**Hand-over note: provincial fire and rescue brigade, firefighting robot**

The brigade loses people at tank farms and chemical stores, where nobody should hold a nozzle. It wants a battery-driven tracked robot with a water cannon, worked by radio, which goes in first, looks, sniffs and then fights the fire. It buys by public tender: 200 a year, ten years of spares, and repairs in its own workshops with standard bearings, seals and screws. Bids above 600,000 yuan each are thrown out, so we need a works cost near 250,000.

**Water**
- It drags two 80 mm hose lines with GB 12514 snap couplings, and drops either by radio. Allow 2,500 N of pull.
- Inlet pressure is up to 16 bar. The brigade wants 80 L/s and a throw of 70 m, with anything from a solid jet to fog.
- The robot stands free while it fires, with no props or stakes.
- Aim: 75° to each side, and from level to 75° up. If the power fails, a gloved hand must be able to aim it.

**Getting there**
- It goes through a 900 mm doorway and on to a tail lift that takes 1.8 m of length and 600 kg. The van's roof leaves 1.4 m.
- Walking pace, 1 m/s.
- Five hours on a call-out, at a mean of 800 W.

**Seeing**
- Cameras look forward and back from at least 1.5 m above the ground. Gas readings and sound come back as well.
- The brigade will add its own 5 kg thermal imager above those cameras, and a 3 kg foam tube on the nozzle.

**Surroundings**
- Explosive gas: flameproof to GB 3836, with a certificate in the bid.
- IP65, radiant heat, mud and its own spray.

**Design reasoning**

## What the jet does to a 540 kg robot

At 10 bar, water leaves the nozzle at √(2 × 10⁶ / 1,000) = 44.7 m/s, so 80 L/s pushes back with 3.6 kN. The jet axis lies 620 mm above the ground, which makes 2.23 kN m. I estimate the robot at 540 kg, or 5.3 kN. The tracks lie flat over 815 mm, so with its weight exactly in the middle it resists 5.3 × 0.407 = 2.16 kN m. It would go over backwards.

Ballast up to the 600 kg limit gives 2.40 kN m, a margin of 1.07 at best. So the main valve meters the water by the barrel's elevation instead: 60 L/s and 2.0 kN up to level, rising to 80 L/s at 30°, where the long throw needs it. The estimated margin against tipping is then 1.2, and the tracks need a friction of 0.45.

## Where everything goes

| Question | Taken | Set aside, and why |
|---|---|---|
| Recoil | Valve tied to elevation | Ballast: margin 1.07 at 600 kg |
| Water route | DN80 pipe above the lid | Through the tub: water beside the battery, and more sealed openings in a flameproof case |
| Track drives | Motors lengthwise on right-angle reducers | In line: 170 mm from reducer face to mid-hull, and the motor alone is 200 |
| Barrel | Return bend brings the jet back over the pan axis | Barrel beside the axis: two elbows with the tilt swivel between them put it 234 mm off, and 2.0 kN × 0.234 = 468 N m beats the 120 N m pan drive |
| Camera height | Lifting mast left of the pipe | On the centre line its motor, hanging to 350 mm above ground, meets the pipe, whose top is at 421 |
| Hull | Welded plate | Large casting: costly patterns for 200 a year |

## One tub with flameproof joints

Battery, power units and motors sit in three chambers of one steel tub: 6 mm belly, 12 mm walls, and a rim and lid ground flat after welding. Thirty-two M8 screws close the lid. Outside its O-ring cord lies a flame path 26 mm wide. At each sprocket shaft, a coupling turns in its sleeve with 0.2 mm of play over 37 mm. Outside the tub, the cameras, the pan, tilt and mast motors, the valve actuator and the pressure sensor are bought flameproof; the other electrical units, among them lamps, switches, nozzle actuator, spray valve and gas detector, still lack that rating.

## Running gear

Four sprung arms a side share the weight, 0.66 kN each on average. Coil-over dampers are both spring and stop: 750 N standing, 1,790 N shut. Each side's arms, rollers and idler hang on one 10 mm plate bolted to the tub, so a brigade workshop can replace a plate with a damaged pin without cutting the tub.

## Force at every axis

| Axis | Needs | Has |
|---|---|---|
| Sprocket, each | (2.5 kN pull + about 0.2 kN rolling) × 0.126 m / 2 = 170 N m | 6.4 × 30 × 0.93 = 178.6 N m; peak 375, reducer good for 420 |
| Tilt | About 11 kg at 0.3 m, plus 3 kg of foam tube with its middle taken 0.3 m ahead of the nozzle, at 0.78 m: 55 N m; seal and bearing friction comes on top, to be measured at 16 bar | 5 × 50 × 0.3 = 75 N m |
| Pan | Seal and bearing friction on level ground; the jet crosses the axis. On a 24° slope barrel and foam tube add 9.81 × (11 × 0.42 + 3 × 0.9) × sin 24° = 29 N m | 75 N m |
| Main valve | 7 kN on the stem at 16 bar; 24 N m estimated | 40 N m, shut by spring |
| Mast | Under 20 kg with the imager: 196 N | 400 N |
| Fog sleeve | Seal friction and water drag, to be tested | 600 N |

The reducer ratio follows from two targets. 40:1 would give 0.99 m/s, and 20:1 only 1.9 kN of pull; 30:1 gives 1.32 m/s and 2.8 kN.

Pan and tilt use the same worm, wheel, bearings and spindle. The worm locks itself, so neither needs a brake, and a star knob on its free end aims by hand: 55 / (50 × 0.3) = 3.7 N m for the tilt, plus the drag of seals and bearings, and of the gearmotor, which turns with it. At 16 bar the water pushes each swivel apart with π/4 × 72² × 1.6 = 6.5 kN, which a taper roller bearing takes.

## Nozzle and waterway

The barrel's bore is 62 mm. A fixed baffle leaves a throat of 1,870 mm²; a sleeve slides 25 mm past it, and its toothed ring breaks the sheet of water into fog. A spray nozzle on the return bend cools the robot.

## What 200 a year allows

| Pieces | Material | Process | What it asks of the shape |
|---|---|---|---|
| Tub, lid | S235 | Laser, bend, weld, grind | Flat plates, stock on sealing faces |
| Side plates, arms, hubs | S355 | Laser, turn, weld | Bearing bores finished after welding |
| Cover | DC01, 2 mm | Laser, bend, weld | Flat facets |
| Sprockets | Wear steel 450 HB | Laser | Flat toothed disc on a turned hub |
| Manifold, elbows, return bend | A356 | Sand casting | Cored bores, drafted flange |
| Swivel housings | 6061-T6 | Milling | Bores from open faces |
| Barrel, nozzle, sleeve | 6061-T6 | Turning | Round sections, screwed joints |
| Worms, worm wheels | C45, phosphor bronze | Turning, hobbing | Throated wheel |
| Mast guides | Acetal | Turning, laser | Run dry on aluminium |
| Head shell | A356 | Investment casting | 3 mm walls |

Bought: tracks, dampers, motors, reducers, battery, bearings, seals, valve actuator, cameras, gas detector, radio and hose couplings with release solenoids.

## Cables

Leads leave the tub through flameproof glands in the lid. Loops of 320 mm inside let the lid be lifted while they are plugged in. Two corrugated conduits loop from deck to monitor; their slack at the ends of pan and tilt is to be tried. The head's cable hangs in a loop inside the mast's duct. Each lead to the cover, monitor, inlets and head parts at a plug.

## Assembly and service

Weld and machine the tub; bolt on the side plates, then arms and inner wheels. Fit reducers, shafts, motors, battery and electronics. Close the lid; add pipe, mast base and cover. With the hull on stands, each track slides on from the side with its sprocket inside, and the outer wheels shut it in. Inlets, monitor and mast come last. Fuses are changed through a plug in the belly.

## Check against the brief

- **Length, width, height:** met without the foam tube; about 1.63 m of 1.8 with the barrel near level, 0.80 m of 0.9, and 1.22 m of 1.4 with the mast down, which leaves 0.18 m under the van's roof for the imager and its mount. The foam tube, taken as 0.6 m long, would make it 2.2 m, so its mount must let it come off for the tail lift.
- **Mass, 600 kg:** 540 kg estimated, about 552 kg with the larger battery. That leaves 48 kg for ribs, a stiffer lid, flameproof units, mounts and the brigade's own 8 kg of imager and foam tube; to be added up before release, then weighed.
- **80 L/s:** to be tested. It is allowed only from 30° of elevation, with 60 L/s at level, and the slim waterway is expected to need the whole 16 bar. The brigade must say whether less below 30° will do.
- **Throw of 70 m, jet to fog:** to be tested.
- **Standing free:** to be tested; a slippery floor below 0.45 friction will let it slide. So the main valve opens in steps and goes back when a motion sensor on the control board feels the hull slip, at the cost of throw. It takes 4 s to shut, too long to catch a hull that lifts, so on a slope of angle a the controller allows less water from the start: it holds the recoil to cos a − sin a / 0.45 of its value on level ground, whichever way the barrel points. At 10° that is 0.60, or 46 L/s with a level jet and 62 L/s from 30° of elevation; at 24° nothing is left. The friction needed stays at 0.45, and the margin against tipping at 1.2 or more, as long as the centre of mass lies under 0.325 / 0.45 = 0.72 m, for a jet to the side and a hull that tips over the middle of one track; it does by far.
- **Aim:** met by gears and stops, 90° each way and up to 90°, where 75° is asked; the conduits' slack there is to be tried. It dips only 3° below level, because the camera under the barrel would meet the deck's front corners.
- **Aim by hand:** to be tested with gloves, because the gearmotor's drag is unknown. Without power the main valve shuts, so the barrel can be turned but does not fire. Whether it must also fire then is a question for the brigade.
- **Hoses:** couplings met; the remote release is fitted, but has to be tested under pull and pressure. Pull is 2.8 kN at rated torque, of which rolling takes about 0.2. The 2.6 left for 2.5 is too close on a guessed drag, so how long the motors bear more than rated torque has to be worked out. The pull also asks a friction of 2.5 / 5.3 = 0.47; grip on wet ground to be tested.
- **Speed:** met, 1.32 m/s against 1.
- **Five hours:** missed in service: only a new battery drained flat lasts, 48 × 85 / 800 = 5.1 h; nothing is left for ageing. It must grow to 5 × 800 / (48 × 0.8 × 0.9) = 116 Ah, for ageing to 80% and a tenth in reserve, which adds about 12 kg and needs a roomier chamber.
- **Cameras:** met, lenses at 1.67 m with the mast up, against 1.5. Gas detector and microphone are fitted.
- **Imager and foam tube:** missed so far. The drives carry both, but neither has a mount yet, and the imager has no lead. The head needs a mount and a further cable, the nozzle a mount clear of the fog sleeve. Sway of the raised mast is to be tested.
- **GB 3836:** missed as it stands. The lid's joint is laid out for it, but the motor chamber's flat 6 mm floor, 426 mm wide, sees about 0.4 × 0.1 × (426 / 6)² = 202 MPa for each bar inside. S235 yields little above 1 bar, and a gas explosion reaches several, so the tub needs ribs. Key switch, charging socket and beacons, which sit in the tub's own plate, other outside units and the plain M8 and M12 plugs also lack the rating; flameproof ones must replace them. Ribs, lid and lid screws have to be worked out for 1.5 times the highest explosion pressure, as the flameproof test asks; the lid can be stiffened only from below, since the pipe passes 3 mm above it. There is no certificate for the bid yet; it can come only after that test.
- **IP65, heat, mud, own spray:** to be tested.
- **Workshop repair, spares:** bearings, seals and screws are standard; ten years of supply is still to be agreed. Changing the battery means taking off monitor, mast, cover and lid.
- **Cost:** not costed; parts and work have to be added up against 250,000 yuan before the bid. Plate in place of hull castings, one swivel design used twice, and bought drives serve it.
- **Tilt stop:** to be proof-tested. If the drive stalls against it at its peak of 120 N m, 2.0 kN press on the lug 24 mm out from its weld. A lug 15 mm thick would bend there at 105 MPa, about all that 6061 bears beside a weld; this one is 24 mm thick, with more weld round it, and bends at 41 MPa. Its foot is hollowed to the spindle, because a flat one would stand 2 mm off at the edges, where the weld runs.

## Still to be drawn

The model below has none of these changes yet.

- **Release waits for:** ribs, lid and its screws, flameproof units and plugs, battery, both mounts and the imager's cable.
- **To settle before the bid:** the brigade's two answers, ten years of spares, the certificate and the cost.

design.py (build123d, millimetres) builds the pieces and their assembly, and ends with product, the parts list, where each made piece names the folder of its shop programs. Its other words: bodies: what moves as one, the first standing still; joins: how the copies of a body hold; joints: a tree, each at 0 in the pose drawn; stops: copies that meet at the end of a range; loops: pins that close a linkage; couples: gears, screws, belts and cables; springs: their two ends; order: each copy with the way it comes from, and how far; show: about six seconds of the product at work; bends: pressed aside as the other moves; carries: the load of its use; yearly: how many are made in a year; spec: the ratings, loads, sizes and flows of such a product; drives: what moves each axis; tools: tool points with their payload; harnesses: wires and cables with their ends, holds and runs, cut to length. Part 1 of 6:

FILE: design.py
"""Tracked firefighting and scouting robot. x: to its left, y: to its tail, z: up."""
from collections import defaultdict
from contextlib import contextmanager
from math import acos, atan2, cos, degrees, dist, hypot, pi, radians, sin, sqrt, tan

from build123d import *


SIDES = {"left": 1, "right": -1}
UP, DOWN, LEFT, RIGHT, AFT, FORE = (0, 0, 1), (0, 0, -1), (1, 0, 0), (-1, 0, 0), (0, 1, 0), (0, -1, 0)
PRESS, GRIP = 0.08, 0.02  # interference of pressed bushes and of bearing rings, on the diameter
PLAY = 0.06  # clearance of running and sliding fits, taken off the shaft
TUBE_PLAY = 0.4  # the same in the bore of a drawn tube
EDGE_BREAK = 0.4  # on open edges of plates too large to tumble: milled on flat ones, ground on bent ones; seams are dressed flush


def ring_of(count, circle, z=0, first=0):
    """Points evenly spaced on a bolt circle."""
    turns = [radians(first + 360 * k / count) for k in range(count)]
    return [(circle / 2 * cos(a), circle / 2 * sin(a), z) for a in turns]


def corners(half_x, half_y, z=0, x=0, y=0):
    return [(x + i * half_x, y + k * half_y, z) for i in (1, -1) for k in (1, -1)]


def level(spots, z):
    return [(p[0], p[1], z) for p in spots]


# ---- Tub
HULL_X, NOSE_Y, TAIL_Y, LEDGE_Y = 225, -540, 690, 600
FLOOR_Z, SEAM_Z, DECK_Z = 130, 320, 450
BELLY_T, BULKHEAD_T, WALL_T, RIM_T, LID_T, BELLY_R = 6, 8, 12, 19.5, 9.5, 10  # rim and lid are ground flat after welding
INNER_X, INNER_Z, LID_Z = HULL_X - WALL_T, FLOOR_Z + BELLY_T, SEAM_Z + LID_T
TUB_LINE = [(NOSE_Y, SEAM_Z), (NOSE_Y, 217), (-482, FLOOR_Z), (630, FLOOR_Z), (TAIL_Y, 190), (TAIL_Y, SEAM_Z), (LEDGE_Y, SEAM_Z)]
BULKHEAD_Y = (-50, 72)  # battery, power and motor chambers
HATCH_X, HATCHES = 180, [(-497, -62), (-40, 62), (84, 560)]
LID_X, LID_Y, LID_GROOVE = 212, (-529, 592), (4, 2.3)  # leaves a flame path 26 wide outside a 3 mm cord
LID_SCREWS = [(s * 200, -517 + 1097 * k / 11) for s in (1, -1) for k in range(12)] + [(x, y) for x in (-132, -58, 58, 132) for y in (-517, 580)]
GLANDS = {"barrel": (162, 110), "turret": (126, 110), "nose": (-70, 110)}  # M20
SMALL_GLANDS = {"pan": (84, 160), "head": (160, 235), "lift": (118, 235), "left release": (65, 235), "right release": (-65, 235),
                "data": (-110, 235), "video": (-150, 235), "stop": (-95, 200), "pressure": (-140, 125), "main valve": (-162, 192)}  # M16
VENT, VENT_D = (110, -250), 32  # M32 x 1.5, over the battery
FUSE_AT, FUSE_PORT_D, FUSE_THREAD, FUSE_RING_H, FUSE_SEAL = (100, 11), 95, 80, 17, (88, 2.3)  # the fuses are changed from below
FEED_X, FEED_Z, POLE_X, STUD_Z, UPPER_Z = 165, (232, 262), 124, 233, 282
BUSHINGS = {"Front": {"plus": (POLE_X, STUD_Z), "minus": (-POLE_X, STUD_Z), "cells": (-90, UPPER_Z - 6)},
            "Rear": {"service": (-110, UPPER_Z), "contactor": (40, UPPER_Z), **{(pole, s): (s * FEED_X, z) for s in (1, -1) for pole, z in zip(("plus", "minus"), FEED_Z)}}}
LUG_PITCH, LUG_Z, TAIL_LUG_X = 130, 287, (65, -65)
WALL_LUG_Y, LID_LUGS = [200 + LUG_PITCH * k for k in range(4)], [(-130, -LUG_PITCH * k) for k in range(3)]
BOSS_X, BOSS_H = 162, 14
STRAP_Y, POWER_MOUNT_Y, PLATE_MOUNT_Y = (-390, -160), (-22, 44), (102, 462)
BEACONS = [(s * 175, 645, SEAM_Z) for s in (1, -1)]
HOOK_X, TAIL_ROW_Z = 120, 250
TAIL_X = {"key": 0, "charge": -58}

# ---- Cover
SKIN_T, COVER_X = 2, 224.5
LIP_Z, BROW_Y, STEP_Y, SHELF_Z, HUMP_X = 347, -345, 490, 410, 85
POD_X, POD_Z, RAMP_X, BROW_TIP_X, BROW_TIP_Y = 119, 405, 66, 160, -400
GLACIS = (DECK_Z - LIP_Z) / (BROW_Y - NOSE_Y)
BROW_TIP_Z = LIP_Z + (BROW_TIP_Y - NOSE_Y) * GLACIS
LAMPS = [(s * 90, NOSE_Y, 375) for s in (1, -1)]
NOSE_CAMERA, RANGE_SENSOR = (-26, NOSE_Y, 363), (28, NOSE_Y, 363)
ANTENNAS = [(s * 158, 548, SHELF_Z) for s in (1, -1)]
STOP_BUTTON = (-180, 225, DECK_Z)  # struck from above, beside the track
COVER_SCREW_Y, COVER_SCREW_Z = (-168, 131), 356
CONDUIT_X, CONDUIT_Y, CONDUIT_PITCH, CONDUIT_D = 168, -60, 24, 19.2

# ---- Running gear
TRACK_X, TRACK_W, TRACK_PITCH, TRACK_LINKS = 325, 150, 72, 41
BELT_T, LUG_H, HORN_H, CORD_DEPTH = 18, 12, 22, 7
FURROW, FURROW_DEPTH = (14, 17), 1.5  # one runs each side of the middle band
WHEEL_D, TYRE_T, IDLER_D, ROLLER_D = 125, 6, 145, 75
WHEEL_IN, WHEEL_OUT = 30, 68  # faces of a wheel, from the middle of the track
WHEEL_Y, WHEEL_Z = (-450, -115, 125, 365), WHEEL_D / 2 + BELT_T + LUG_H
IDLER, SPROCKET, ROLLERS = (-530, 292), (552, 210), [(-12, 363), (273, 363)]
SPROCKET_TEETH, SPROCKET_T = 11, 20
SPROCKET_R = SPROCKET_TEETH * TRACK_PITCH / (2 * pi) - CORD_DEPTH
ARM_T, PLATE_T = 15, 10
PLATE_FACE = HULL_X + PLATE_T - TRACK_X  # outer face of the side plate, from the middle of the track
TRAILING = {"length": 185, "droop": 42, "eye": (136, 36), "way": 1, "lean": 90}
LEADING = {"length": 140, "droop": 39, "eye": (6, 77), "way": -1, "lean": 26}
HUB_D, HUB_HALF, COLLAR_HALF, AXLE_SEAT = 66, 28, 6, 46
PIVOT_D, PIVOT_PIN_D, BUSH_D, PIVOT_ENDS, PIVOT_FLOOR, BUSH_FLANGE = 88, 35, 42, (-35, 25), 9, 3
WHEEL_CAP, ROLLER_CAP, PIVOT_CAP = (70, 8, 56), (56, 5, 43), (PIVOT_D, 5, 72)  # diameter, thickness, screw circle
WHEEL_DISH, IDLER_DISH, ROLLER_DISH, ROLLER_SEAT = 61, 58, 57, 42
DAMPER_LENGTH, SPRING_LENGTH, SPRING_SEAT, EYE_HALF, FORK_HALF = 150, 100, 21, 16, 15  # under the robot's weight
DAMPER_BUMP, DAMPER_SAG = 33, 12  # how far it shuts and opens from there
SPRING_D, SPRING_WIRE, SPRING_COILS, SPRING_FREE = 50, 6.5, 7, 124  # 31 N/mm: 380 N open, 750 N standing, 1,790 N shut
LINER_D, BUFFER_CUP, REBOUND_CUP = 10, 7, 4
BRACKET_T, BRACKET_OUT, BRACKET_UP, BRACKET_DOWN = 4, 20, 24, 15
TENSION_Z, TENSION_TRAVEL, TENSION_SPARE, TENSION_BOLT_Y, TENSION_END_Y = 324, 21, 10, (-420, -396), -369
IDLER_BAR, IDLER_T, IDLER_WEB, RAIL_H, RAIL_ROOT = 46, 20, 12, 22, -34  # the idler's arm, and the rail that it rides on
TENSION_HALF, GUSSET_Y, GUSSET_H, CLAMP_PLATE_T = 22.5, -384, 75, 6
ROLLER_FIX, ROLLER_BLOCK_Z, ROLLER_BLOCK_Y = 28, 297, -20
ROLLER_BOLT, ROLLER_JACK_Y, ROLLER_LEDGE, POST_T = 14, -54, -23, 20
PLATE_BOLTS = [(y, 160) for y in (-410, -180, 60, 300)] + [(y, 280) for y in (-435, -190, 55, 180, 415)] + [(GUSSET_Y + s * 26, 245) for s in (1, -1)]

# ---- Track drive, along the sprocket's axis from the middle of the hull
REDUCER_FACE, MOTOR_X, MOTOR_FACE, MOTOR_LENGTH, DRIVE_RATIO = 170, 68, 85, 200, 30
SLEEVE_D, SLEEVE_LEAD, SLEEVE_FLANGE, SLEEVE_END, COUPLING_D, COUPLING_BORE = 125, 1.5, 239, 300, 55, 35
SHAFT_D, SHAFT_BEARINGS, HUB_END = 40, (250, 285), 358
SLEEVE_SCREWS, REDUCER_SCREWS, SEAL_CAP_SCREWS = ring_of(6, 145), ring_of(4, 108, first=45), ring_of(4, 80)
COUPLING_KEY, SPROCKET_KEY = (10, 8, 36, 230), (12, 8, 45, 330)  # width, height, length, place
KEY_TURNS = (0, 180)  # two keys a hub, counted as 1.5: the coupling's flanks bear 73 MPa at the rated torque and 154 at the peak
MOTOR_SCREWS = corners(46, 46)

# ---- Pipework
PIPE_D, PIPE_WALL, PIPE_Z, PIPE_BEND_R = 88.9, 4, 377, 58  # DN80
FLANGE_T, FLANGE_Y, FLANGE_HALF, FLANGE_BOLTS = 12, 603, (66, 54), corners(53, 41)
TAPPING_Y, TAPPING_D, TAPPING_H = 172, 20, 16  # boss of the pressure sensor
MAIN_VALVE_Y, LINER_BORE, LINER_HALF, DISC_D, DISC_HUB = 420, 74, 30, 75, 20  # the disc squeezes the liner by 14%
STEM_D, STEM_BORE, STEM_BUSH, STEM_SEAL_Z, STEM_END, STEM_FLATS = 14, 16, (41, 12), 64, 95, (11, 17)  # flat head of ISO 5211
BOSS_SPIGOT, BOSS_FOOT, DRIVE_FACE, DRIVE_FLANGE_T, DRIVE_DEPTH = 20, 40.5, 75, 12, 90
DRIVE_SCREWS, DISC_SCREW_Z = ring_of(4, 50, first=45), (-20, 20)  # flange F05 of ISO 5211
SADDLE_Y, SADDLE_BOLT = 530, (62, 25)
SADDLE_BOLTS = [(s * SADDLE_BOLT[0], SADDLE_Y + s * SADDLE_BOLT[1]) for s in (1, -1)]
SPLAY, FORK_Z, LEG_LENGTH, INLET_RISE, INLET_SWING, LOCK_TURN = 26, 22, 108, 10, 17.5, 80
BALL_D, BALL_AT, BALL_NECK, BALL_REACH, SOCKET_FACE, NUT_D, TRUNNION_SEAT = 96, 66, 72, 88, -8, 119, 58

# ---- Monitor
PAN_Y, PAN_Z, ELBOW_R, RETURN_R, ELEVATION = -40, 468, 50, 60, 14
ELEVATIONS = (-3, 90)  # panned over the deck's front corners, the camera under the barrel would meet them at -3.8
WATER_D, WATER_BORE, WATER_THREAD, THREAD_LENGTH, COLLAR_T = 74, 62, 76, 20, 10
RETURN_D = 84  # the return bend carries the recoil 244 beside the jet, at 57 MPa of the 85 that it bears as cast
PEDESTAL_Z = PIPE_Z + PIPE_BEND_R
PEDESTAL_PILLARS, FOOT_BOLTS, FOOT_D, FOOT_T = corners(92, 76), ring_of(8, 160, first=22.5), 178, 10  # DN80 bolt circle
SWIVEL_H, SPINDLE_END, NECK_END, SWIVEL_HALF, POCKET_D = 90, 102, -32, 60, 108
# Each swivel has a 6815 ball bearing (C0 14 kN) at its inlet and a 32915 taper roller bearing (C0 116 kN) at its outlet.
# The rollers take the water's thrust, 6.5 kN at most, and 9.7 kN of the recoil; the balls take 6.1 kN in the tilt and 8 kN at most in the pan.
RACE_BORE, RACE_D, RACE_W, RACE_Z, SEAL_D = 75, 95, 10, (2, 60), 72
TAPER_D, TAPER_W, LIP_SEAL, WORM_SEAL = 105, 20, (80, 95, 8), (12, 22, 4)  # seals: shaft, seat, width
# Each stack of bearings is measured and shimmed: the spindle's until its circlip just goes in, then spindle and worm to an end float of 0.02 to 0.07.
SHIM_T = 0.6  # the middle of the shims' range
MODULE, WHEEL_TEETH, WORM_R, WORM_Z, WORM_HALF, WORM_SHOULDER, WORM_END = 2, 50, 12, 23, 18, 48, 80
LEAD_ANGLE = 4.8
WORM_LEAD, WORM_WHEEL_R = pi * MODULE / cos(radians(LEAD_ANGLE)), MODULE * WHEEL_TEETH / 2 / cos(radians(LEAD_ANGLE))
WORM_Y = WORM_WHEEL_R + WORM_R
SWIVEL_SCREWS, WORM_SCREWS, GEARMOTOR_LENGTH = corners(47, 42.5), corners(18.5, 18.5), 100
TILT_Y, TILT_Z, TILT_X = PAN_Y - 2 * RETURN_R, PAN_Z + SPINDLE_END + ELBOW_R, -ELBOW_R - SPINDLE_END
SPRAY_X, SPRAY_BOSS, VALVE_H, VALVE_MOTOR_Z, MOTOR_ENTRY = -112, 48, 94, 26, 64
# Along the jet, from the tilt axis
YOKE_Z, YOKE_T, NOZZLE_END, SLEEVE_Z, SLEEVE_FACE, BAFFLE_Z, PATTERN_TRAVEL = 222, 25, 480, 376, 470, 470, 25
BARREL_Z, NOZZLE_Z = ELBOW_R + COLLAR_T, YOKE_Z + YOKE_T
BARREL_END, GASKET_GAP = NOZZLE_Z + THREAD_LENGTH + 11, 1.6  # gaskets are 2 thick
SPIDER_Z, SPIDER_T, FOG_TEETH = BARREL_END + GASKET_GAP, 12, 30
YOKE_TOP, YOKE_LEAD, YOKE_SLIT, ROD_UP, POST_Z, CAMERA_HALF = 66, (26, -64), 4, 92, 405, 45
ACTUATOR_SCREWS, ACTUATOR_FOOT, ACTUATOR_TAP = [(-30, YOKE_TOP, YOKE_Z + YOKE_T / 2 + z) for z in (-6, 6)], 10, 17
ACTUATOR_DOWELS, DOWEL_IN = [(s * 18, YOKE_TOP, YOKE_Z + YOKE_T / 2) for s in (1, -1)], 9  # one each side of the rod, for 450 N of its peak thrust
STRAP_SCREWS = [(-48, YOKE_Z + YOKE_T / 2), (-64, YOKE_Z + YOKE_T / 2)]
JET_CAMERA, CAMERA_RISE, CAMERA_BOTTOM, JET_CAMERA_SCREWS = (0, -493, 584), 7, -42, [(83, 8), (83, -32)]

# ---- Mast
MAST_X, MAST_Y, MAST_STROKE, MAST_PLATE_T, COLUMN_FOOT_T = 118, 410, 500, 8, 12
MAST_PILLARS = [(84, 300), (176, 300), (84, 464), (152, 464)]
FOOT_Z, CASE_H, CASE_HALF, CASE_ENDS = DECK_Z - SKIN_T, 34, 36, (-94, 42)
CASE_SCREWS = [(s * 29, y) for s in (1, -1) for y in (-87, 35)]
GEAR_MODULE, GEAR_TEETH, GEAR_T, GEAR_HUB, GEAR_Z, MAST_PLATE_Z = 1.5, 36, 8, 11, FOOT_Z + 7, FOOT_Z - MAST_PLATE_T
GEAR_GAP = GEAR_MODULE * GEAR_TEETH
COLUMN_D, COLUMN_WALL, COLUMN_Z, COLUMN_TOP = 65, 5, FOOT_Z + CASE_H + COLUMN_FOOT_T, 1057
TUBE_D, TUBE_WALL, PISTON_H, HEAD_Z, HEAD_FLOOR_T = 50, 4, 34, 1112, 5
HEAD_HALF, HEAD_EAVES, HEAD_GABLE, HEAD_RIDGE, HEAD_WALL, HEAD_SHIFT, LENS_Z = (60, 105), 85, 99, 110, 3, 8, 54
HEAD_SCREWS, MICROPHONE = corners(54, 99), (39, -HEAD_HALF[1], 23)
RIB_SCREWS, HEAD_RIB = [(s * 53, 0, 0) for s in (1, -1)], 4  # flush screws halve the gasket's long sides; half the width of their ribs
GRILLE = [(10 * i - 80, 10 * k + 14) for i in range(17) for k in range(7)]
GRILLE_PANEL, GRILLE_SUNK = [(-91, 7, 5), (91, 7, 5), (91, 81, 5), (0, 102, 20), (-91, 81, 5)], 1
DUCT_X, DUCT_Y, DUCT_TOP, DUCT_KNEE, DUCT_FLARE = (170, 215), (372, 486), 1068, 916, 16
DUCT_SCREW_Z, BAR_Y, BAR, BAR_WALL, BAR_END = (596, 734, 872, 1010), 397, (25, 40), 3, 520
DUCT_MID, GUIDE_Z = sum(DUCT_X) / 2, 1048

# ---- Electrics
BATTERY, BATTERY_Y, MAT_T, BATTERY_STOP_Z = (290, 390, 158), -280, 5, 200
POLE_Y, POLE_RECESS = 158, (72, 142, 87)  # the battery's poles stand in its rear corners
MOUNT_H, SHELF_T, STUD_H = 15, 5, 14
SHELF_TOP = INNER_Z + BOSS_H + MOUNT_H + SHELF_T
BOARD, BOARD_AT, BOARD_T, SPACER_H = (200, 120), (40, 172), 1.6, 10
BOARD_HOLES = [(x, y) for x in (-95, 0, 95) for y in (-55, 55)]
# Units on the two shelves: middle, body, and where its two feet are screwed down
UNITS = {"Fuse": (FUSE_AT, (70, 30, 58), (43, 0)), "Contactor": ((10, 11), (54, 54, 58), (0, 35)),
         "Battery manager": ((-90, 11), (100, 60, 58), (0, 38)), "Converter": ((-108, 126), (70, 44, 32), (0, 30)),
         "Radio": ((-122, 208), (76, 80, 36), (46, 0)), "Servo driver": ((153, 355), (44, 150, 60), (0, 83))}


# ======== Features that many pieces share
CUT = Mode.SUBTRACT
ABOVE, BELOW = (Align.CENTER, Align.CENTER, Align.MIN), (Align.CENTER, Align.CENTER, Align.MAX)
PITCH = {3: 0.5, 4: 0.7, 5: 0.8, 6: 1, 8: 1.25, 10: 1.5, 12: 1.75, 16: 2}


def toward(at, way, across=None):
    return Location(Plane(at, x_dir=across, z_dir=way))


def outline(points, plane=Plane.XY):
    """A closed sketch. A third number rounds that corner, or chamfers it if negative."""
    with BuildSketch(plane) as sketch:
        Polygon(*[p[:2] for p in points], align=None)
        for x, y, size in (p for p in points if len(p) > 2 and p[2]):
            corner = sketch.vertices().sort_by_distance((x, y, 0))[0]
            if size > 0:
                fillet(corner, size)
            else:
                chamfer(corner, -size)
    return sketch.sketch


def oblong(x0, x1, y0, y1, r=0):
    return [(x0, y0, r), (x1, y0, r), (x1, y1, r), (x0, y1, r)]


def slab(points, start, end, plane=Plane.XY, mode=Mode.ADD):
    """Extrudes an outline between two levels of its plane."""
    extrude(outline(points, plane.offset(start)), end - start, dir=plane.z_dir, mode=mode)


def turned(points, mode=Mode.ADD):
    """Revolves a half section of (diameter, z) points about Z."""
    revolve(outline([(p[0] / 2, *p[1:]) for p in points], Plane.XZ), Axis.Z, mode=mode)


def groove(d, root, z, width):
    """Section of a groove round a diameter, from below upward."""
    return [(d, z - width / 2), (root, z - width / 2), (root, z + width / 2), (d, z + width / 2)]


def rod(at, way, d, length, mode=Mode.ADD):
    with Locations(toward(at, way)):
        Cylinder(d / 2, length, align=ABOVE, mode=mode)


def hexagon(flats, start, end, mode=Mode.ADD):
    slab([p[:2] for p in ring_of(6, flats / cos(pi / 6))], start, end, mode=mode)


def drill(spots, out, d, depth):
    """Holes into the face that looks toward out."""
    with Locations(*[toward(p, out) for p in spots]):
        Cylinder(d / 2, depth, align=BELOW, mode=CUT)


def tap(spots, out, d, depth, drilled=None):
    """Blind threads, with the tap drill three pitches deeper unless its depth is given."""
    drill(spots, out, d, depth)
    drill(spots, out, d - PITCH[d], drilled or depth + 3 * PITCH[d])


def cross_holes(d, z, hole, depth, ways=(AFT, FORE)):
    """Radial holes into a round of diameter d."""
    for x, y, _ in ways:
        drill([(x * d / 2, y * d / 2, z)], (x, y, 0), hole, depth)


def slot(plane, at, length, width, depth, angle=0, mode=CUT):
    """A round-ended slot of that overall length, sunk below its plane."""
    with BuildSketch(plane) as sketch:
        with Locations(at):
            SlotOverall(length, width, rotation=angle)
    extrude(sketch.sketch, -depth, mode=mode)


def folded(line, t, r, start, end, plane):
    """Bent sheet: line is one face of its section, the metal lies to its left, r is the inside radius."""
    points = [Vector(p) for p in line]
    ways = [(b - a).normalized() for a, b in zip(points, points[1:])]
    near, far = [], []
    for p, u, v in zip(points, ways[:1] + ways, ways + ways[-1:]):
        turn = u.cross(v).Z
        radii = (0, 0) if abs(turn) < 1e-9 else (r + t, r) if turn > 0 else (r, r + t)
        q = p + Vector(-u.Y - v.Y, u.X + v.X) * (t / (1 + u.dot(v)))
        near.append((p.X, p.Y, radii[0]))
        far.append((q.X, q.Y, radii[1]))
    slab(near + far[::-1], start, end, plane)


def facet(points, inward):
    """A flat piece of the cover through corner points of its outer face."""
    a, b, c = (Vector(p) for p in points[:3])
    normal = (b - a).cross(c - a)
    plane = Plane(a, x_dir=b - a, z_dir=normal if normal.dot(Vector(inward)) > 0 else -normal)
    slab([tuple(plane.to_local_coords(Vector(p)))[:2] for p in points], 0, SKIN_T, plane)


def disc(plane, d):
    with BuildSketch(plane) as sketch:
        Circle(d / 2)
    return sketch.sketch


def bend(d, radius, angle, mode=Mode.ADD):
    """A round section swept about Z, from +X toward +Y."""
    revolve(disc(Plane((radius, 0, 0), x_dir=UP, z_dir=AFT), d), Axis.Z, angle, mode=mode)


def gear_outline(module, teeth, pitch_r, backlash):
    """Involute teeth of 20 degrees, the first on +X."""
    base, root, tip = pitch_r * cos(radians(20)), pitch_r - 1.25 * module, pitch_r + module
    involute = lambda r: tan(acos(min(base / r, 1))) - acos(min(base / r, 1))
    half = lambda r: pi / 2 / teeth - backlash / 2 / pitch_r + involute(pitch_r) - involute(r)
    at = lambda r, a: (r * cos(a), r * sin(a))
    radii = [root + (tip - root) * k / 4 for k in range(5)]
    with BuildSketch() as sketch:
        with BuildLine():
            for k in range(teeth):
                a, b = 2 * pi * k / teeth, 2 * pi * (k + 1) / teeth
                Spline(*[at(r, a - half(r)) for r in radii])
                ThreePointArc(at(tip, a - half(tip)), at(tip, a), at(tip, a + half(tip)))
                Spline(*[at(r, a + half(r)) for r in radii[::-1]])
                Line(at(root, a + half(root)), at(root, b - half(root)))
        make_face()
    return sketch.sketch


def tooth_gap(module, teeth, pitch_r, shift):
    """The gap between two such teeth, on +X, with the cutter drawn back by shift."""
    base, root = pitch_r * cos(radians(20)), pitch_r - 1.25 * module + shift
    involute = lambda r: tan(acos(base / r)) - acos(base / r)
    half = lambda r: pi / 2 / teeth + (BACKLASH / 2 - shift * tan(radians(20))) / pitch_r - involute(pitch_r) + involute(r)
    left, right = ([(r * cos(half(r)), s * r * sin(half(r))) for r in (root + 0.65 * module * k for k in range(5))] for s in (1, -1))
    with BuildSketch() as sketch:
        with BuildLine():
            Spline(*right)
            Line(right[-1], left[-1])
            Spline(*left[::-1])
            Line(left[0], right[0])
        make_face()
    return sketch.sketch


def keyseat(d, key, turn=0, run_out=0):
    """The seat of a parallel key on the +X side of a shaft, or turned from there; run_out lengthens it downward."""
    width, height, length, z = key
    slot(Plane.YZ.rotated((0, 0, turn)).offset(d / 2), (0, z - run_out / 2), length + run_out, width, key_depth(height), 90)


def key_depth(height):
    return {3: 1.8, 6: 3, 8: 5}[height]


def keyway_top(d, key):
    return d / 2 + key[1] - key_depth(key[1]) + 0.3


def keyway(width, top, start, end, twin=False):
    slab(oblong(-top * twin, top, -width / 2, width / 2), start, end, mode=CUT)


# ======== Standard parts
def make_screw(standard, d, length):
    key = {3: 2.5, 4: 3, 5: 4, 6: 5, 8: 6, 10: 8, 12: 10}[d]
    with BuildPart() as screw:
        if standard == "ISO4762":
            head = {3: 5.5, 4: 7, 5: 8.5, 6: 10, 8: 13, 10: 16, 12: 18}[d]
            turned([(0, -length), (d, -length), (d, 0), (head, 0), (head, d, -d / 10), (0, d)])
            hexagon(key, 0.45 * d, d, CUT)
        elif standard == "ISO7380":
            turned([(0, -length), (d, -length), (d, 0), (1.9 * d, 0), (1.9 * d, 0.1 * d), (1.5 * d, 0.36 * d), (0.8 * d, 0.55 * d), (0, 0.55 * d)])
            hexagon(0.6 * d, 0.15 * d, d, CUT)
        elif standard == "ISO10642":
            turned([(0, -length), (d, -length), (d, -0.62 * d), (2.24 * d, 0), (0, 0)])
            hexagon(0.6 * d, -0.4 * d, 0, CUT)
        else:
            flats, height = {6: (10, 4), 8: (13, 5.3), 10: (16, 6.4), 12: (18, 7.5)}[d]
            Cylinder(d / 2, length, align=BELOW)
            hexagon(flats, 0, height)
    return screw.part


def make_set_screw(d, length):
    with BuildPart() as screw:
        Cylinder(d / 2, length, align=BELOW)
        hexagon(d / 2, -d / 2, 0, CUT)
    return screw.part


def make_dowel(d, length):
    with BuildPart() as pin:
        turned([(0, 0), (d, 0, -d / 10), (d, length, -d / 10), (0, length)])
    return pin.part


def make_nut(d, flats, height, collar=0):
    with BuildPart() as nut:
        hexagon(flats, 0, height)
        if collar:
            rod((0, 0, height), UP, 0.9 * flats, collar)
        Hole(d / 2)
    return nut.part


def make_cap_nut():
    with BuildPart() as nut:
        hexagon(13, 0, 6.5)
        turned([(0, 0), (12.5, 0), (12.5, 15, 6), (0, 15)])
        drill([(0, 0, 0)], DOWN, 8, 11)
    return nut.part


def make_ring(bore, d, width, edge=0):
    """A bearing ring, lip seal or washer."""
    with BuildPart() as ring:
        turned([(bore, 0), (d, 0, -edge), (d, width, -edge), (bore, width)])
    return ring.part


def make_race(size, ring):  # the outer ring takes in balls and seals
    bore, d, width = BEARINGS[size][:3]
    wall = 0.32 * (d - bore)
    return make_ring(bore, bore + wall, width) if ring == "inner" else make_ring(bore + wall + 0.1, d, width, 0.3)


def make_o_ring(bore, cord):
    with BuildPart() as ring:
        Torus((bore + cord) / 2, cord / 2)
    return ring.part


def make_circlip(bore, d, t):
    with BuildPart() as clip:
        turned(oblong(bore, d, 0, t))
        slab(oblong(0, d, -d / 16, d / 16), 0, t, mode=CUT)
    return clip.part


def make_key(key, square_end=False):
    width, height, length, _ = key
    with BuildPart() as part:
        slot(Plane.YZ.offset(height), (0, 0), length, width, height, 90, Mode.ADD)
        if square_end:
            slab(oblong(0, height, -width / 2, width / 2), -length / 2, 0)
    return part.part


BEARINGS = {"6205": (25, 52, 15, 128), "6008": (40, 68, 15, 190), "3202": (15, 35, 15.9, 70), "6815": (RACE_BORE, RACE_D, RACE_W, 150),
            "32915": (RACE_BORE, TAPER_D, TAPER_W, 520), "7002": (15, 32, 9, 30), "6001": (12, 28, 8, 22)}  # bore, outside, width, grams
HUB_SEAT, ROLLER_BORE, RACE_SEAT, TAPER_SEAT, CASE_SEAT = (BEARINGS[size][1] - GRIP for size in ("6205", "3202", "6815", "32915", "6001"))


# ======== Tub
def make_belly_plate(edge=EDGE_BREAK):
    with BuildPart() as belly:
        folded(TUB_LINE, BELLY_T, BELLY_R, -INNER_X, INNER_X, Plane.YZ)
        drill(BEACONS, UP, 20, BELLY_T)
        drill([(*FUSE_AT, INNER_Z)], UP, FUSE_PORT_D, BELLY_T)
        drill([(x, TAIL_Y, TAIL_ROW_Z) for x in TAIL_X.values()], AFT, 20, BELLY_T)  # M20 x 1.5 entries
        if edge:  # the nose's upper edge and the fuse port; its other edges lie in the welds
            underside, *_, top = belly.edges().group_by(Axis.Z)
            chamfer(top.filter_by(Axis.X).sort_by(Axis.Y)[:1] + underside.filter_by(GeomType.CIRCLE), edge)
    return belly.part


def make_tub_wall(lead=SLEEVE_LEAD):  # its threads go through, and their thread lock seals them
    with BuildPart() as wall:
        slab([TUB_LINE[0], *[(*p, BELLY_R + BELLY_T) for p in TUB_LINE[1:-1]]], 0, WALL_T)
        with Locations(SPROCKET):
            Hole(SLEEVE_D / 2)
            with Locations(*SLEEVE_SCREWS):
                Hole(8 / 2)
        if lead:
            chamfer([edge for edge in wall.edges().filter_by(GeomType.CIRCLE) if edge.radius > SLEEVE_D / 3], lead)
        with Locations(*PLATE_BOLTS):
            Hole(10 / 2)
    return wall.part


def rim_blank(t):
    with BuildPart() as rim:
        slab(oblong(-INNER_X, INNER_X, NOSE_Y + BELLY_T, LEDGE_Y), 0, t)
        for ends in HATCHES:
            slab(oblong(-HATCH_X, HATCH_X, *ends, 10), 0, t, mode=CUT)
    return rim.part


def make_tub_rim():
    blank = rim_blank(RIM_T)
    with BuildPart() as rim:
        add(blank)
        tap(level(LID_SCREWS, RIM_T), UP, 8, 12.5, drilled=14.4)  # blind: GB 3836 wants 3 of steel between the drill's point and a chamber
    return rim.part


def bulkhead(which):
    with BuildPart() as plate:
        slab(oblong(-INNER_X, INNER_X, INNER_Z, SEAM_Z - RIM_T), -BULKHEAD_T / 2, BULKHEAD_T / 2)
        with Locations(*BUSHINGS[which].values()):
            Hole(20 / 2)
    return plate.part


def make_front_bulkhead():
    return bulkhead("Front")


def make_rear_bulkhead():
    return bulkhead("Rear")


def floor_boss(bore):
    with BuildPart() as boss:
        turned([(bore, 0), (25, 0), (25, BOSS_H, -1), (bore, BOSS_H)])
    return boss.part


def make_floor_boss():
    return floor_boss(6)


def make_fuse_ring():
    recess, depth = FUSE_SEAL
    with BuildPart() as ring:
        turned([(recess, 0), (FUSE_PORT_D + 8, 0), (FUSE_PORT_D + 8, FUSE_RING_H, -1), (FUSE_THREAD, FUSE_RING_H), (FUSE_THREAD, depth), (recess, depth)])
    return ring.part


FUSE_RELIEF = 4


def make_fuse_plug():  # flush with the belly; its M80 x 2 thread is the flame path
    head = FUSE_PORT_D - 1.5
    with BuildPart() as plug:
        turned([(0, -BELLY_T), (head, -BELLY_T, -1), (head, 0), (FUSE_THREAD, 0), *groove(FUSE_THREAD, FUSE_THREAD - 3, FUSE_SEAL[1] + FUSE_RELIEF / 2, FUSE_RELIEF),
                (FUSE_THREAD, FUSE_RING_H, -1.5), (0, FUSE_RING_H)])
        drill(ring_of(2, 60, -BELLY_T), DOWN, 6, 6)  # for a pin spanner
    return plug.part


def make_relief_vent():  # a cell's 170 L of gas pass it in 10 s at under 0.3 bar, a fifth of what the belly bears
    with BuildPart() as vent:
        hexagon(46, 0, 10)
        turned([(24, -LID_T), (VENT_D, -LID_T), (VENT_D, 0), (44, 0), (44, 34), (54, 34), (54, 42, -2), (0, 42), (0, 0), (24, 0)])
        cross_holes(44, 25, 14, 4, (LEFT, RIGHT, AFT, FORE))
    return vent.part


def seal_line(out=0):
    """The middle of the lid's groove, or a line that far outside it."""
    reach = LID_GROOVE[0] + out
    return oblong(-HATCH_X - reach, HATCH_X + reach, HATCHES[0][0] - reach, HATCHES[-1][1] + reach, 10 + reach)


def make_lid_seal():
    path, section = outline(seal_line()).wire(), disc(Plane((seal_line()[1][0], 0, 0), z_dir=AFT), 3)
    with BuildPart() as seal:
        sweep(section, path)
    return seal.part


def make_battery_stop():
    with BuildPart() as bar:
        slab(oblong(-INNER_X, INNER_X, 0, 24), 0, BELLY_T)
    return bar.part


def make_weld_stud():
    with BuildPart() as stud:
        turned([(0, 0), (8, 0), (8, 15, -0.6), (0, 15)])
    return stud.part


def lid_blank(t):
    with BuildPart() as lid:
        slab(oblong(-LID_X, LID_X, *LID_Y, 12), LID_T - t, LID_T)
        with Locations(*LID_SCREWS):
            Hole(9 / 2)
        with Locations(*GLANDS.values()):
            Hole(20 / 2)
        with Locations(*SMALL_GLANDS.values()):
            Hole(16 / 2)
        with Locations(VENT):
            Hole(VENT_D / 2)
    return lid.part


def make_lid():
    (width, depth), blank = LID_GROOVE, lid_blank(LID_T)
    with BuildPart() as lid:
        add(blank)
        extrude(outline(seal_line(width / 2)) - outline(seal_line(-width / 2)), depth, dir=UP, mode=CUT)
    return lid.part


def make_tow_hook():
    with BuildPart() as hook:
        slab([(0, -26), (30, -26, 20), (52, -36, 20), (78, -22, 22), (78, 26, 5), (64, 26, 5), (62, -12, 13), (32, -12, 13), (28, 24, 10), (0, 28)], -7.5, 7.5)
    return hook.part


def pillar(height):
    """Welded on the lid; it takes an M8 screw on top."""
    with BuildPart() as post:
        turned([(0, 0), (25, 0, -0.5), (25, height, -0.5), (0, height)])
        tap([(0, 0, height)], UP, 8, 22)
    return post.part


def make_monitor_pillar():
    return pillar(PEDESTAL_Z - LID_Z)


def make_mast_pillar():
    return pillar(MAST_PLATE_Z - LID_Z)


# ======== Cover
COVER_LINE = [(LEDGE_Y, SEAM_Z + 1), (LEDGE_Y, SHELF_Z), (STEP_Y, SHELF_Z), (STEP_Y, DECK_Z), (BROW_Y, DECK_Z), (NOSE_Y, LIP_Z), (NOSE_Y, SEAM_Z + 1)]
HUMP_Y, RAMP_END = STEP_Y - 8, BROW_Y + 20
CONDUIT_SCREWS = [(CONDUIT_X, CONDUIT_Y + s * 22) for s in (1, -1)]
PAN_LEAD, GROMMET_HOLE = (SWIVEL_HALF + GEARMOTOR_LENGTH + 22, WORM_Y + PAN_Y), 22  # wide enough for the pan motor's plug
MAST_LEAD, TAIL_GLANDS = (DUCT_MID + 10, DUCT_Y[1] - 32), [(s * 112, LEDGE_Y, 362) for s in (1, -1)]


def deck_openings():
    """Where monitor, mast, duct and conduits pass the deck."""
    with BuildSketch() as openings:
        with Locations((0, PAN_Y)):
            Circle((FOOT_D + 3) / 2)
        with Locations((MAST_X, MAST_Y + sum(CASE_ENDS) / 2)):
            RectangleRounded(2 * CASE_HALF + 2, CASE_ENDS[1] - CASE_ENDS[0] + 2, 5)
        Polygon(*[p[:2] for p in oblong(DUCT_X[0] - 3, HULL_X, DUCT_Y[0] - DUCT_FLARE - 2, STEP_Y)], align=None)
        with Locations((CONDUIT_X, CONDUIT_Y)):
            SlotOverall(2 * CONDUIT_PITCH + 4, CONDUIT_PITCH + 4)
    return openings.sketch


def make_deck(edge=EDGE_BREAK):
    slope = Plane((0, NOSE_Y, LIP_Z), x_dir=LEFT, z_dir=(0, -GLACIS, 1))
    tip, openings = (BROW_TIP_Y - NOSE_Y) * hypot(1, GLACIS), deck_openings()
    with BuildPart() as deck:
        folded(COVER_LINE, SKIN_T, SKIN_T, SKIN_T - COVER_X, COVER_X - SKIN_T, Plane.YZ)
        slab([(-POD_X, -40), (POD_X, -40), (POD_X, 4), (BROW_TIP_X, tip), (-BROW_TIP_X, tip), (-POD_X, 4)], -40, 5, slope, CUT)
        slab(oblong(-RAMP_X, RAMP_X, NOSE_Y, RAMP_END), SEAM_Z, DECK_Z, mode=CUT)
        slab(oblong(-HUMP_X, HUMP_X, HUMP_Y, LEDGE_Y), SEAM_Z, DECK_Z, mode=CUT)
        extrude(Pos(0, 0, DECK_Z) * openings, DECK_Z - MAST_PLATE_Z + 1, dir=DOWN, mode=CUT)
        drill([(*PAN_LEAD, DECK_Z)], UP, GROMMET_HOLE, SKIN_T)
        drill(level(CONDUIT_SCREWS, DECK_Z), UP, 4.5, SKIN_T)
        drill(ANTENNAS, UP, 16.5, SKIN_T)
        drill([STOP_BUTTON], UP, 20.5, SKIN_T)
        drill(TAIL_GLANDS, AFT, 16.5, SKIN_T)
        if edge:  # the openings, and the lower edges at nose and tail; its other edges lie in the welds
            extrude(Pos(0, 0, DECK_Z - edge) * openings, 2 * edge, taper=-45, mode=CUT)
            chamfer(deck.edges().filter_by(Axis.X).group_by(Axis.Z)[0], edge)
    return deck.part


def make_cover_side():
    radii = [0, 2 * SKIN_T, SKIN_T, 2 * SKIN_T, 2 * SKIN_T, 2 * SKIN_T, 0]
    with BuildPart() as side:
        slab([(*p, r) for p, r in zip(COVER_LINE, radii)], 0, SKIN_T)
        with Locations(*[(y, COVER_SCREW_Z) for y in COVER_SCREW_Y]):
            Hole(6 / 2)
    return side.part


def make_nose_panel():
    """The face of the lamp pod and the ramp that rises from it to the deck."""
    with BuildPart() as panel:
        folded([(RAMP_END, DECK_Z), (BROW_Y, DECK_Z), (NOSE_Y, POD_Z + 2), (NOSE_Y, SEAM_Z + 1)], SKIN_T, SKIN_T, -RAMP_X, RAMP_X, Plane.YZ)
        slab(oblong(-POD_X, POD_X, SEAM_Z + 1, POD_Z - SKIN_T), -NOSE_Y - SKIN_T, -NOSE_Y, Plane.XZ)
        drill(LAMPS, FORE, 36.5, SKIN_T)
        drill([NOSE_CAMERA], FORE, 24.5, SKIN_T)
        drill([RANGE_SENSOR], FORE, 16.5, SKIN_T)
    return panel.part


def brow_top(s):
    with BuildPart() as top:
        facet([(s * RAMP_X, NOSE_Y, POD_Z), (s * POD_X, NOSE_Y, POD_Z), (s * (BROW_TIP_X - 0.5), BROW_TIP_Y, BROW_TIP_Z), (s * RAMP_X, BROW_TIP_Y, BROW_TIP_Z)], DOWN)
    return top.part


def brow_side(s):
    tip = Vector(s * (BROW_TIP_X - 1), BROW_TIP_Y, BROW_TIP_Z - SKIN_T - 0.1)
    high, low = Vector(s * (POD_X - 1), NOSE_Y, POD_Z - SKIN_T - 0.1), Vector(s * (POD_X - 1), NOSE_Y, LIP_Z - SKIN_T)
    with BuildPart() as side:
        facet([high + (tip - high) * 0.015, low + (tip - low) * 0.015, low + (tip - low) * 0.96, high + (tip - high) * 0.96], (-s, 0, 0))
    return side.part


def make_left_brow():
    return brow_top(1)


def make_right_brow():
    return brow_top(-1)


def make_left_brow_side():
    return brow_side(1)


def make_right_brow_side():
    return brow_side(-1)


def make_ramp_cheek():
    under = lambda y: POD_Z - 0.1 + (y - NOSE_Y) * (DECK_Z - POD_Z - 2) / (BROW_Y - NOSE_Y)
    front, back = NOSE_Y + 6, BROW_Y - 4
    with BuildPart() as cheek:
        slab([(front, under(front)), (front, POD_Z - 4), (BROW_TIP_Y, BROW_TIP_Z - 5), (back, under(back) - 4), (back, under(back))], 0, SKIN_T)
    return cheek.part


def make_pipe_hump():
    with BuildPart() as hump:
        folded([(HUMP_X, SHELF_Z - 6), (HUMP_X, DECK_Z), (-HUMP_X, DECK_Z), (-HUMP_X, SHELF_Z - 6)], SKIN_T, SKIN_T, SKIN_T - LEDGE_Y, -HUMP_Y, Plane.XZ)
    return hump.part


def make_rating_plate():
    with BuildPart() as plate:
        slab(oblong(-50, 50, -30, 30, 3), 0, 1)
    return plate.part


def make_hump_wall():
    gap, foot = PIPE_D / 2 + 6, SEAM_Z + 1
    with BuildPart() as wall:
        slab([(-HUMP_X, foot), (-gap, foot), (-gap, PIPE_Z + gap, 45), (gap, PIPE_Z + gap, 45), (gap, foot), (HUMP_X, foot),
              (HUMP_X, DECK_Z, 2 * SKIN_T), (-HUMP_X, DECK_Z, 2 * SKIN_T)], 0, SKIN_T)
    return wall.part


def make_cover_bracket():
    out = COVER_X - SKIN_T - LID_SCREWS[0][0]
    with BuildPart() as bracket:
        folded([(-14, 0), (out, 0), (out, 38)], 5, 5, -15, 15, Plane.XZ)
        drill([(out, 0, COVER_SCREW_Z - LID_Z)], LEFT, 5, 5)
    return bracket.part


JAW_SCREW_X, JAW_EAR = 28, 12


def make_conduit_block():  # two of these are screwed together under the deck, and pinch both conduits by 0.8
    half = [(JAW_SCREW_X + 6, 0), (JAW_SCREW_X + 6, JAW_EAR), (JAW_SCREW_X - 6, JAW_EAR), (8, 30, 4)]
    with BuildPart() as block:
        slab(half + [(-x, *rest) for x, *rest in half[::-1]], -12, 0)
        with Locations(*[(s * CONDUIT_PITCH / 2, 0) for s in (1, -1)]):
            Hole((CONDUIT_D - 0.8) / 2)
        with Locations((0, CONDUIT_SCREWS[0][1] - CONDUIT_Y)):
            Hole(4 / 2)
        for s, d in ((1, 4.5), (-1, 4)):
            drill([(s * JAW_SCREW_X, JAW_EAR, -6)], AFT, d, JAW_EAR)
    return block.part


# ======== Running gear. Round pieces lie along Z, with z = 0 in the middle of the track.
def station(k):
    """Arm k in side view: its sizes, and the (y, z) of its pivot, wheel, and lower and upper damper eye."""
    arm = TRAILING if k else LEADING
    c, s, way, (u, v) = cos(radians(arm["droop"])), sin(radians(arm["droop"])), arm["way"], arm["eye"]
    pivot = (WHEEL_Y[k] - way * arm["length"] * c, WHEEL_Z + arm["length"] * s)
    low = (pivot[0] + way * (u * c + v * s), pivot[1] - u * s + v * c)
    top = (low[0] + DAMPER_LENGTH * cos(radians(arm["lean"])), low[1] + DAMPER_LENGTH * sin(radians(arm["lean"])))
    return arm, pivot, (WHEEL_Y[k], WHEEL_Z), low, top


def arm_swing(k, stroke):
    """Degrees that the arm rises while its damper shuts by that much."""
    _, pivot, _, low, top = station(k)
    a, b = dist(pivot, low), dist(pivot, top)
    opening = lambda length: degrees(acos((a * a + b * b - length * length) / (2 * a * b)))
    return opening(DAMPER_LENGTH) - opening(DAMPER_LENGTH - stroke)


PIVOTS, DAMPER_TOPS = [station(k)[1] for k in range(4)], [station(k)[4] for k in range(4)]
BLOCK_SCREWS = [(y + ROLLER_BLOCK_Y + s * ROLLER_FIX, ROLLER_BLOCK_Z) for y, _ in ROLLERS for s in (1, -1)]


def side_plate(s):
    with BuildPart() as plate:
        slab([(-455, 190, 10), (-425, 135, 10), (400, 135, 10), (440, 190, 10), (440, 334, 10), (-295, 334, 10), (-312, 355, 10), (-455, 355, 10)], -PLATE_T / 2, PLATE_T / 2)
        with Locations(*PIVOTS):
            Hole(40.3 / 2)
        with Locations(*DAMPER_TOPS):
            Hole(16.3 / 2)
        with Locations(*PLATE_BOLTS):
            Hole(11 / 2)
        with Locations(*[toward(p, (0, 0, -s)) for p in level(BLOCK_SCREWS, -s * PLATE_T / 2)]):
            CounterSinkHole(11 / 2, 22.4 / 2, counter_sink_angle=90)
    return plate.part


def make_left_side_plate():
    return side_plate(1)


def make_right_side_plate():
    return side_plate(-1)


PIN_SHOULDER, PIN_END = PIVOT_ENDS[0] - BUSH_FLANGE - 0.2, PIVOT_FLOOR + BUSH_FLANGE + 0.2


def make_pivot_pin():
    d = PIVOT_PIN_D - PLAY - PRESS  # the bushes close as they are pressed in
    with BuildPart() as pin:
        turned([(0, PLATE_FACE - 8), (40, PLATE_FACE - 8, -1), (40, PLATE_FACE), (55, PLATE_FACE), (55, PIN_SHOULDER, -1), (d, PIN_SHOULDER), (d, PIN_END, -1), (0, PIN_END)])
        tap([(0, 0, PIN_END)], UP, 10, 20)
    return pin.part


def make_damper_boss():
    with BuildPart() as boss:
        turned([(0, PLATE_FACE - 8), (16, PLATE_FACE - 8, -1), (16, PLATE_FACE), (24, PLATE_FACE), (24, -EYE_HALF, -1), (0, -EYE_HALF)])
        tap([(0, 0, -EYE_HALF)], UP, 8, 19)
    return boss.part


def spring_bracket(eyes, margin):
    """A hood from the side plate over the dampers' upper eyes."""
    with BuildPart() as hood:
        folded([(BRACKET_UP, PLATE_FACE), (BRACKET_UP, BRACKET_OUT), (-BRACKET_DOWN, BRACKET_OUT)], BRACKET_T, BRACKET_T,
               min(x for x, _ in eyes) - margin, max(x for x, _ in eyes) + margin, Plane.YZ)
        drill(level(eyes, BRACKET_OUT), UP, 8.5, BRACKET_T)
    return hood.part


def make_spring_bracket():
    return spring_bracket([(0, 0)], 38)


def twin_bracket(s):
    return spring_bracket([(0, 0), (s * (DAMPER_TOPS[0][0] - DAMPER_TOPS[1][0]), DAMPER_TOPS[0][1] - DAMPER_TOPS[1][1])], 12)

def make_left_twin_bracket():
    return twin_bracket(1)


def make_right_twin_bracket():
    return twin_bracket(-1)


def make_bracket_cheek():
    top, out = BRACKET_UP - BRACKET_T, BRACKET_OUT - BRACKET_T
    with BuildPart() as cheek:
        slab([(-BRACKET_DOWN, PLATE_FACE), (top, PLATE_FACE), (top, out, BRACKET_T), (-BRACKET_DOWN, out)], -BRACKET_T / 2, BRACKET_T / 2, Plane.YZ)
    return cheek.part


def arm_plate(arm, points):
    with BuildPart() as plate:
        slab(points, -ARM_T / 2, ARM_T / 2)
        Hole(PIVOT_D / 2)
        with Locations((arm["length"], 0)):
            Hole(HUB_D / 2)
        if arm is TRAILING:
            with Locations(arm["eye"]):
                Hole(LINER_D / 2)
    return plate.part


def make_trailing_arm():
    (u, v), end = TRAILING["eye"], TRAILING["length"]
    return arm_plate(TRAILING, [(0, -24), (end, -18), (end, 18), (u + 22, 20, 8), (u + 9, v + 12, 10), (u - 9, v + 12, 10), (u - 28, 20, 15), (0, 24)])


def make_leading_arm():
    return arm_plate(LEADING, [(0, -24), (LEADING["length"], -18), (LEADING["length"], 18), (0, 24)])


def make_crank_lug():
    u, v = LEADING["eye"]
    with BuildPart() as lug:
        slab([(12, 20), (36, 20), (u + 11, v + 12, 10), (u - 11, v + 12, 10),
              (u - 10, v - 5, 10)], -ARM_T / 2, ARM_T / 2)  # its flank falls away from the spring's seat, for the wheel's full drop
        Hole(PIVOT_D / 2)
        with Locations((u, v)):
            Hole(LINER_D / 2)
    return lug.part


def cap_screws(cap, z):
    return ring_of(4, cap[2], z, 30)


def make_pivot_boss():
    a, b = PIVOT_ENDS
    with BuildPart() as boss:
        turned([(BUSH_D, a, -1), (74, a, -1), (74, 3 - WHEEL_IN), (PIVOT_D, 3 - WHEEL_IN, -1),  # stepped for the next tyre at full bump
                (PIVOT_D, b, -0.5), (56, b, -0.5), (56, PIVOT_FLOOR), (BUSH_D, PIVOT_FLOOR, -1)])
        tap(cap_screws(PIVOT_CAP, b), UP, 4, 9)
    return boss.part


def make_pivot_bush():
    with BuildPart() as bush:
        turned([(PIVOT_PIN_D, -18, -0.5), (BUSH_D + PRESS, -18, -0.8), (BUSH_D + PRESS, 0), (52, 0), (52, BUSH_FLANGE), (PIVOT_PIN_D, BUSH_FLANGE, -0.8)])
    return bush.part


def make_pivot_washer():
    return make_ring(11, 50, 5)


def make_wheel_hub():
    with BuildPart() as hub:
        turned([(HUB_SEAT, -HUB_HALF, -1), (HUB_D, -HUB_HALF, -1), (HUB_D, HUB_HALF, -1), (HUB_SEAT, HUB_HALF, -1),
                (HUB_SEAT, COLLAR_HALF), (46, COLLAR_HALF), (46, -COLLAR_HALF), (HUB_SEAT, -COLLAR_HALF)])  # seats of two 6205 bearings
    return hub.part


def both_ends(half):
    """A shaft's section from that of its upper half."""
    return [(p[0], -p[1], *p[2:]) for p in half[::-1]] + half


AXLE_KEYS, KEY_DEPTH = {"Wheel axle": 10, "Roller axle": 5}, 7  # a hexagon key holds each axle while its nuts are turned


def keyed_axle(half, end, key, broached):
    with BuildPart() as axle:
        turned(both_ends([*half, (half[-1][0], end, -1), (key, end), (key, end - KEY_DEPTH), (0, end - KEY_DEPTH)]))
        for s in (1, -1) * broached:
            hexagon(key, s * (end - KEY_DEPTH + 1), s * end, CUT)
    return axle.part


def make_wheel_axle(broached=True):
    seat = AXLE_SEAT - 3
    return keyed_axle([(30, COLLAR_HALF), (25, COLLAR_HALF), (25, seat, -1), (17.5, seat), (17.5, AXLE_SEAT), (20, AXLE_SEAT)], AXLE_SEAT + 11, AXLE_KEYS["Wheel axle"], broached)


def wheel(d, dish, edge):
    nose = COLLAR_HALF + BEARINGS["6205"][2]
    with BuildPart() as body:
        turned([(25, nose, -0.5), (32, nose, -0.5), (32, WHEEL_IN), (d, WHEEL_IN, -edge), (d, WHEEL_OUT, -edge), (d - 12, WHEEL_OUT), (d - 20, dish),
                (44, dish, -0.5), (44, AXLE_SEAT), (25, AXLE_SEAT)])
        tap(cap_screws(WHEEL_CAP, dish), UP, 4, 10)
    return body.part


def make_road_wheel():
    return wheel(WHEEL_D - 2 * TYRE_T, WHEEL_DISH, 0.5)


def make_idler_wheel():
    return wheel(IDLER_D, IDLER_DISH, 2)


def make_tyre():
    with BuildPart() as tyre:
        turned([(WHEEL_D - 2 * TYRE_T, WHEEL_IN), (WHEEL_D, WHEEL_IN, -2), (WHEEL_D, WHEEL_OUT, -2), (WHEEL_D - 2 * TYRE_T, WHEEL_OUT)])
    return tyre.part


def round_cap(cap):
    d, t, _ = cap
    with BuildPart() as lid:
        turned([(0, 0), (d, 0), (d, t, -1.5), (0, t)])
        drill(cap_screws(cap, t), UP, 4.5, t)
    return lid.part


def make_wheel_cap():
    return round_cap(WHEEL_CAP)


def make_roller_cap():
    return round_cap(ROLLER_CAP)


def make_pivot_cap():
    return round_cap(PIVOT_CAP)


# The damper lies along Z, its lower eye at the origin and its pins along Y.
CASE_MOUTH, SPRING_TOP, EYE_W = SPRING_SEAT + BUFFER_CUP + DAMPER_BUMP, SPRING_SEAT + SPRING_LENGTH, 19
ROD_GUIDE = CASE_MOUTH + 10
DAMPER_PISTON = (ROD_GUIDE + DAMPER_SAG, ROD_GUIDE + DAMPER_SAG + 10)


def make_damper_body():
    roof, cup = DAMPER_PISTON[1] + DAMPER_BUMP + 1, ROD_GUIDE - REBOUND_CUP
    with BuildPart() as body:
        turned([(10.1, CASE_MOUTH), (30, CASE_MOUTH), (30, DAMPER_LENGTH - 16), (16, DAMPER_LENGTH - 16), (16, DAMPER_LENGTH - 7), (0, DAMPER_LENGTH - 7),
                (0, roof), (24, roof), (24, ROD_GUIDE), (21, ROD_GUIDE), (21, cup), (10.1, cup)])
        rod((0, -EYE_W / 2, DAMPER_LENGTH), AFT, 20, EYE_W)
        drill([(0, EYE_W / 2, DAMPER_LENGTH)], AFT, 12, EYE_W)
        chamfer(body.edges(Select.LAST).filter_by(GeomType.CIRCLE), 0.8)
    return body.part


def make_eye_bush():
    with BuildPart() as bush:
        turned([(8.1, 0), (12 - PLAY, 0, -0.5), (12 - PLAY, EYE_W / 2 + 0.1), (16, EYE_W / 2 + 0.1), (16, EYE_HALF, -0.5), (8.1, EYE_HALF)])
    return bush.part


def make_damper_rod():
    with BuildPart() as part:
        turned([(0, SPRING_SEAT - 4), (SPRING_D + 2, SPRING_SEAT - 4), (SPRING_D + 2, SPRING_SEAT), (35, SPRING_SEAT),
                (35, SPRING_SEAT + BUFFER_CUP), (27, SPRING_SEAT + BUFFER_CUP), (27, SPRING_SEAT), (10, SPRING_SEAT),
                (10, DAMPER_PISTON[0]), (23.9, DAMPER_PISTON[0]), (23.9, DAMPER_PISTON[1]), (0, DAMPER_PISTON[1])])
        for s in (1, -1):
            slab([(-11, -11, 10), (11, -11, 10), (13, SPRING_SEAT - 4), (-13, SPRING_SEAT - 4)], s * (ARM_T / 2 + 0.3), s * FORK_HALF, Plane.XZ)
        drill([(0, FORK_HALF, 0)], AFT, 8.1, 2 * FORK_HALF)
    return part.part


def make_damper_buffer():  # it cushions the last 7 of the stroke
    with BuildPart() as buffer:
        turned([(10, 0), (22, 0), (18, 2 * BUFFER_CUP, 2), (10, 2 * BUFFER_CUP)])
    return buffer.part


def make_rebound_buffer():  # it cushions the last 2 as the wheel drops
    return make_ring(10.1, 18, REBOUND_CUP + 2)


def make_shoulder_screw():
    with BuildPart() as screw:
        turned([(0, -2 * FORK_HALF - 11), (6, -2 * FORK_HALF - 11), (6, -2 * FORK_HALF), (7.97, -2 * FORK_HALF, -0.3), (7.97, 0), (13, 0), (13, 5.5, -0.6), (0, 5.5)])
        hexagon(4, 2.2, 5.5, CUT)
    return screw.part


def make_coil_spring():
    return make_ring(SPRING_D - 2 * SPRING_WIRE, SPRING_D, SPRING_LENGTH)


def make_preload_ring():
    with BuildPart() as ring:
        turned([(30, 0), (SPRING_D + 2, 0, -0.5), (SPRING_D + 2, 7, -2), (30, 7)])
        drill(ring_of(4, 41, 7), UP, 4, 4)  # for a pin spanner
    return ring.part


JACK_LUG, RAIL_FRONT = (TENSION_END_Y + TENSION_TRAVEL, TENSION_END_Y + TENSION_TRAVEL + 12), TENSION_BOLT_Y[0] - 12
RAIL_OUTLINE = oblong(RAIL_FRONT, JACK_LUG[1], -RAIL_H / 2, RAIL_H / 2, 5)
# The arm is built about the idler's axis; slot and grooves are given by the middles of their ends.
IDLER_RISE, IDLER_END, RAIL_GROOVE = TENSION_Z - IDLER[1], TENSION_END_Y - IDLER[0], RAIL_H + 0.3
IDLER_SLOT = (TENSION_BOLT_Y[0] - TENSION_TRAVEL - IDLER[0] + 0.4, TENSION_BOLT_Y[1] + TENSION_SPARE - IDLER[0])
IDLER_GROOVE = (RAIL_FRONT - TENSION_TRAVEL - IDLER[0] + 4, IDLER_END + 2)


def idler_arm_blank():
    low, high = IDLER_RISE - IDLER_BAR / 2, IDLER_RISE + IDLER_BAR / 2
    with BuildPart() as blank:
        slab([(0, -24), (45, -20, 15), (80, low, 15), (IDLER_END, low, 2), (IDLER_END, high, 2), (56, high, 20), (0, 16)], -IDLER_T / 2, IDLER_T / 2)
        Hole(HUB_D / 2)
    return blank.part


def make_idler_arm():
    """At its slot it yields under 5.7 kN sideways on the idler, or 24 kN upward."""
    blank = idler_arm_blank()
    with BuildPart() as arm:
        add(blank)
        for (a, b), width, top, depth in ((IDLER_SLOT, 11, IDLER_T / 2, IDLER_T), *[(IDLER_GROOVE, RAIL_GROOVE, z, (IDLER_T - IDLER_WEB) / 2) for z in (IDLER_T / 2, -IDLER_WEB / 2)]):
            slot(Plane.XY.offset(top), ((a + b) / 2, IDLER_RISE), b - a + width, width, depth)
    return arm.part
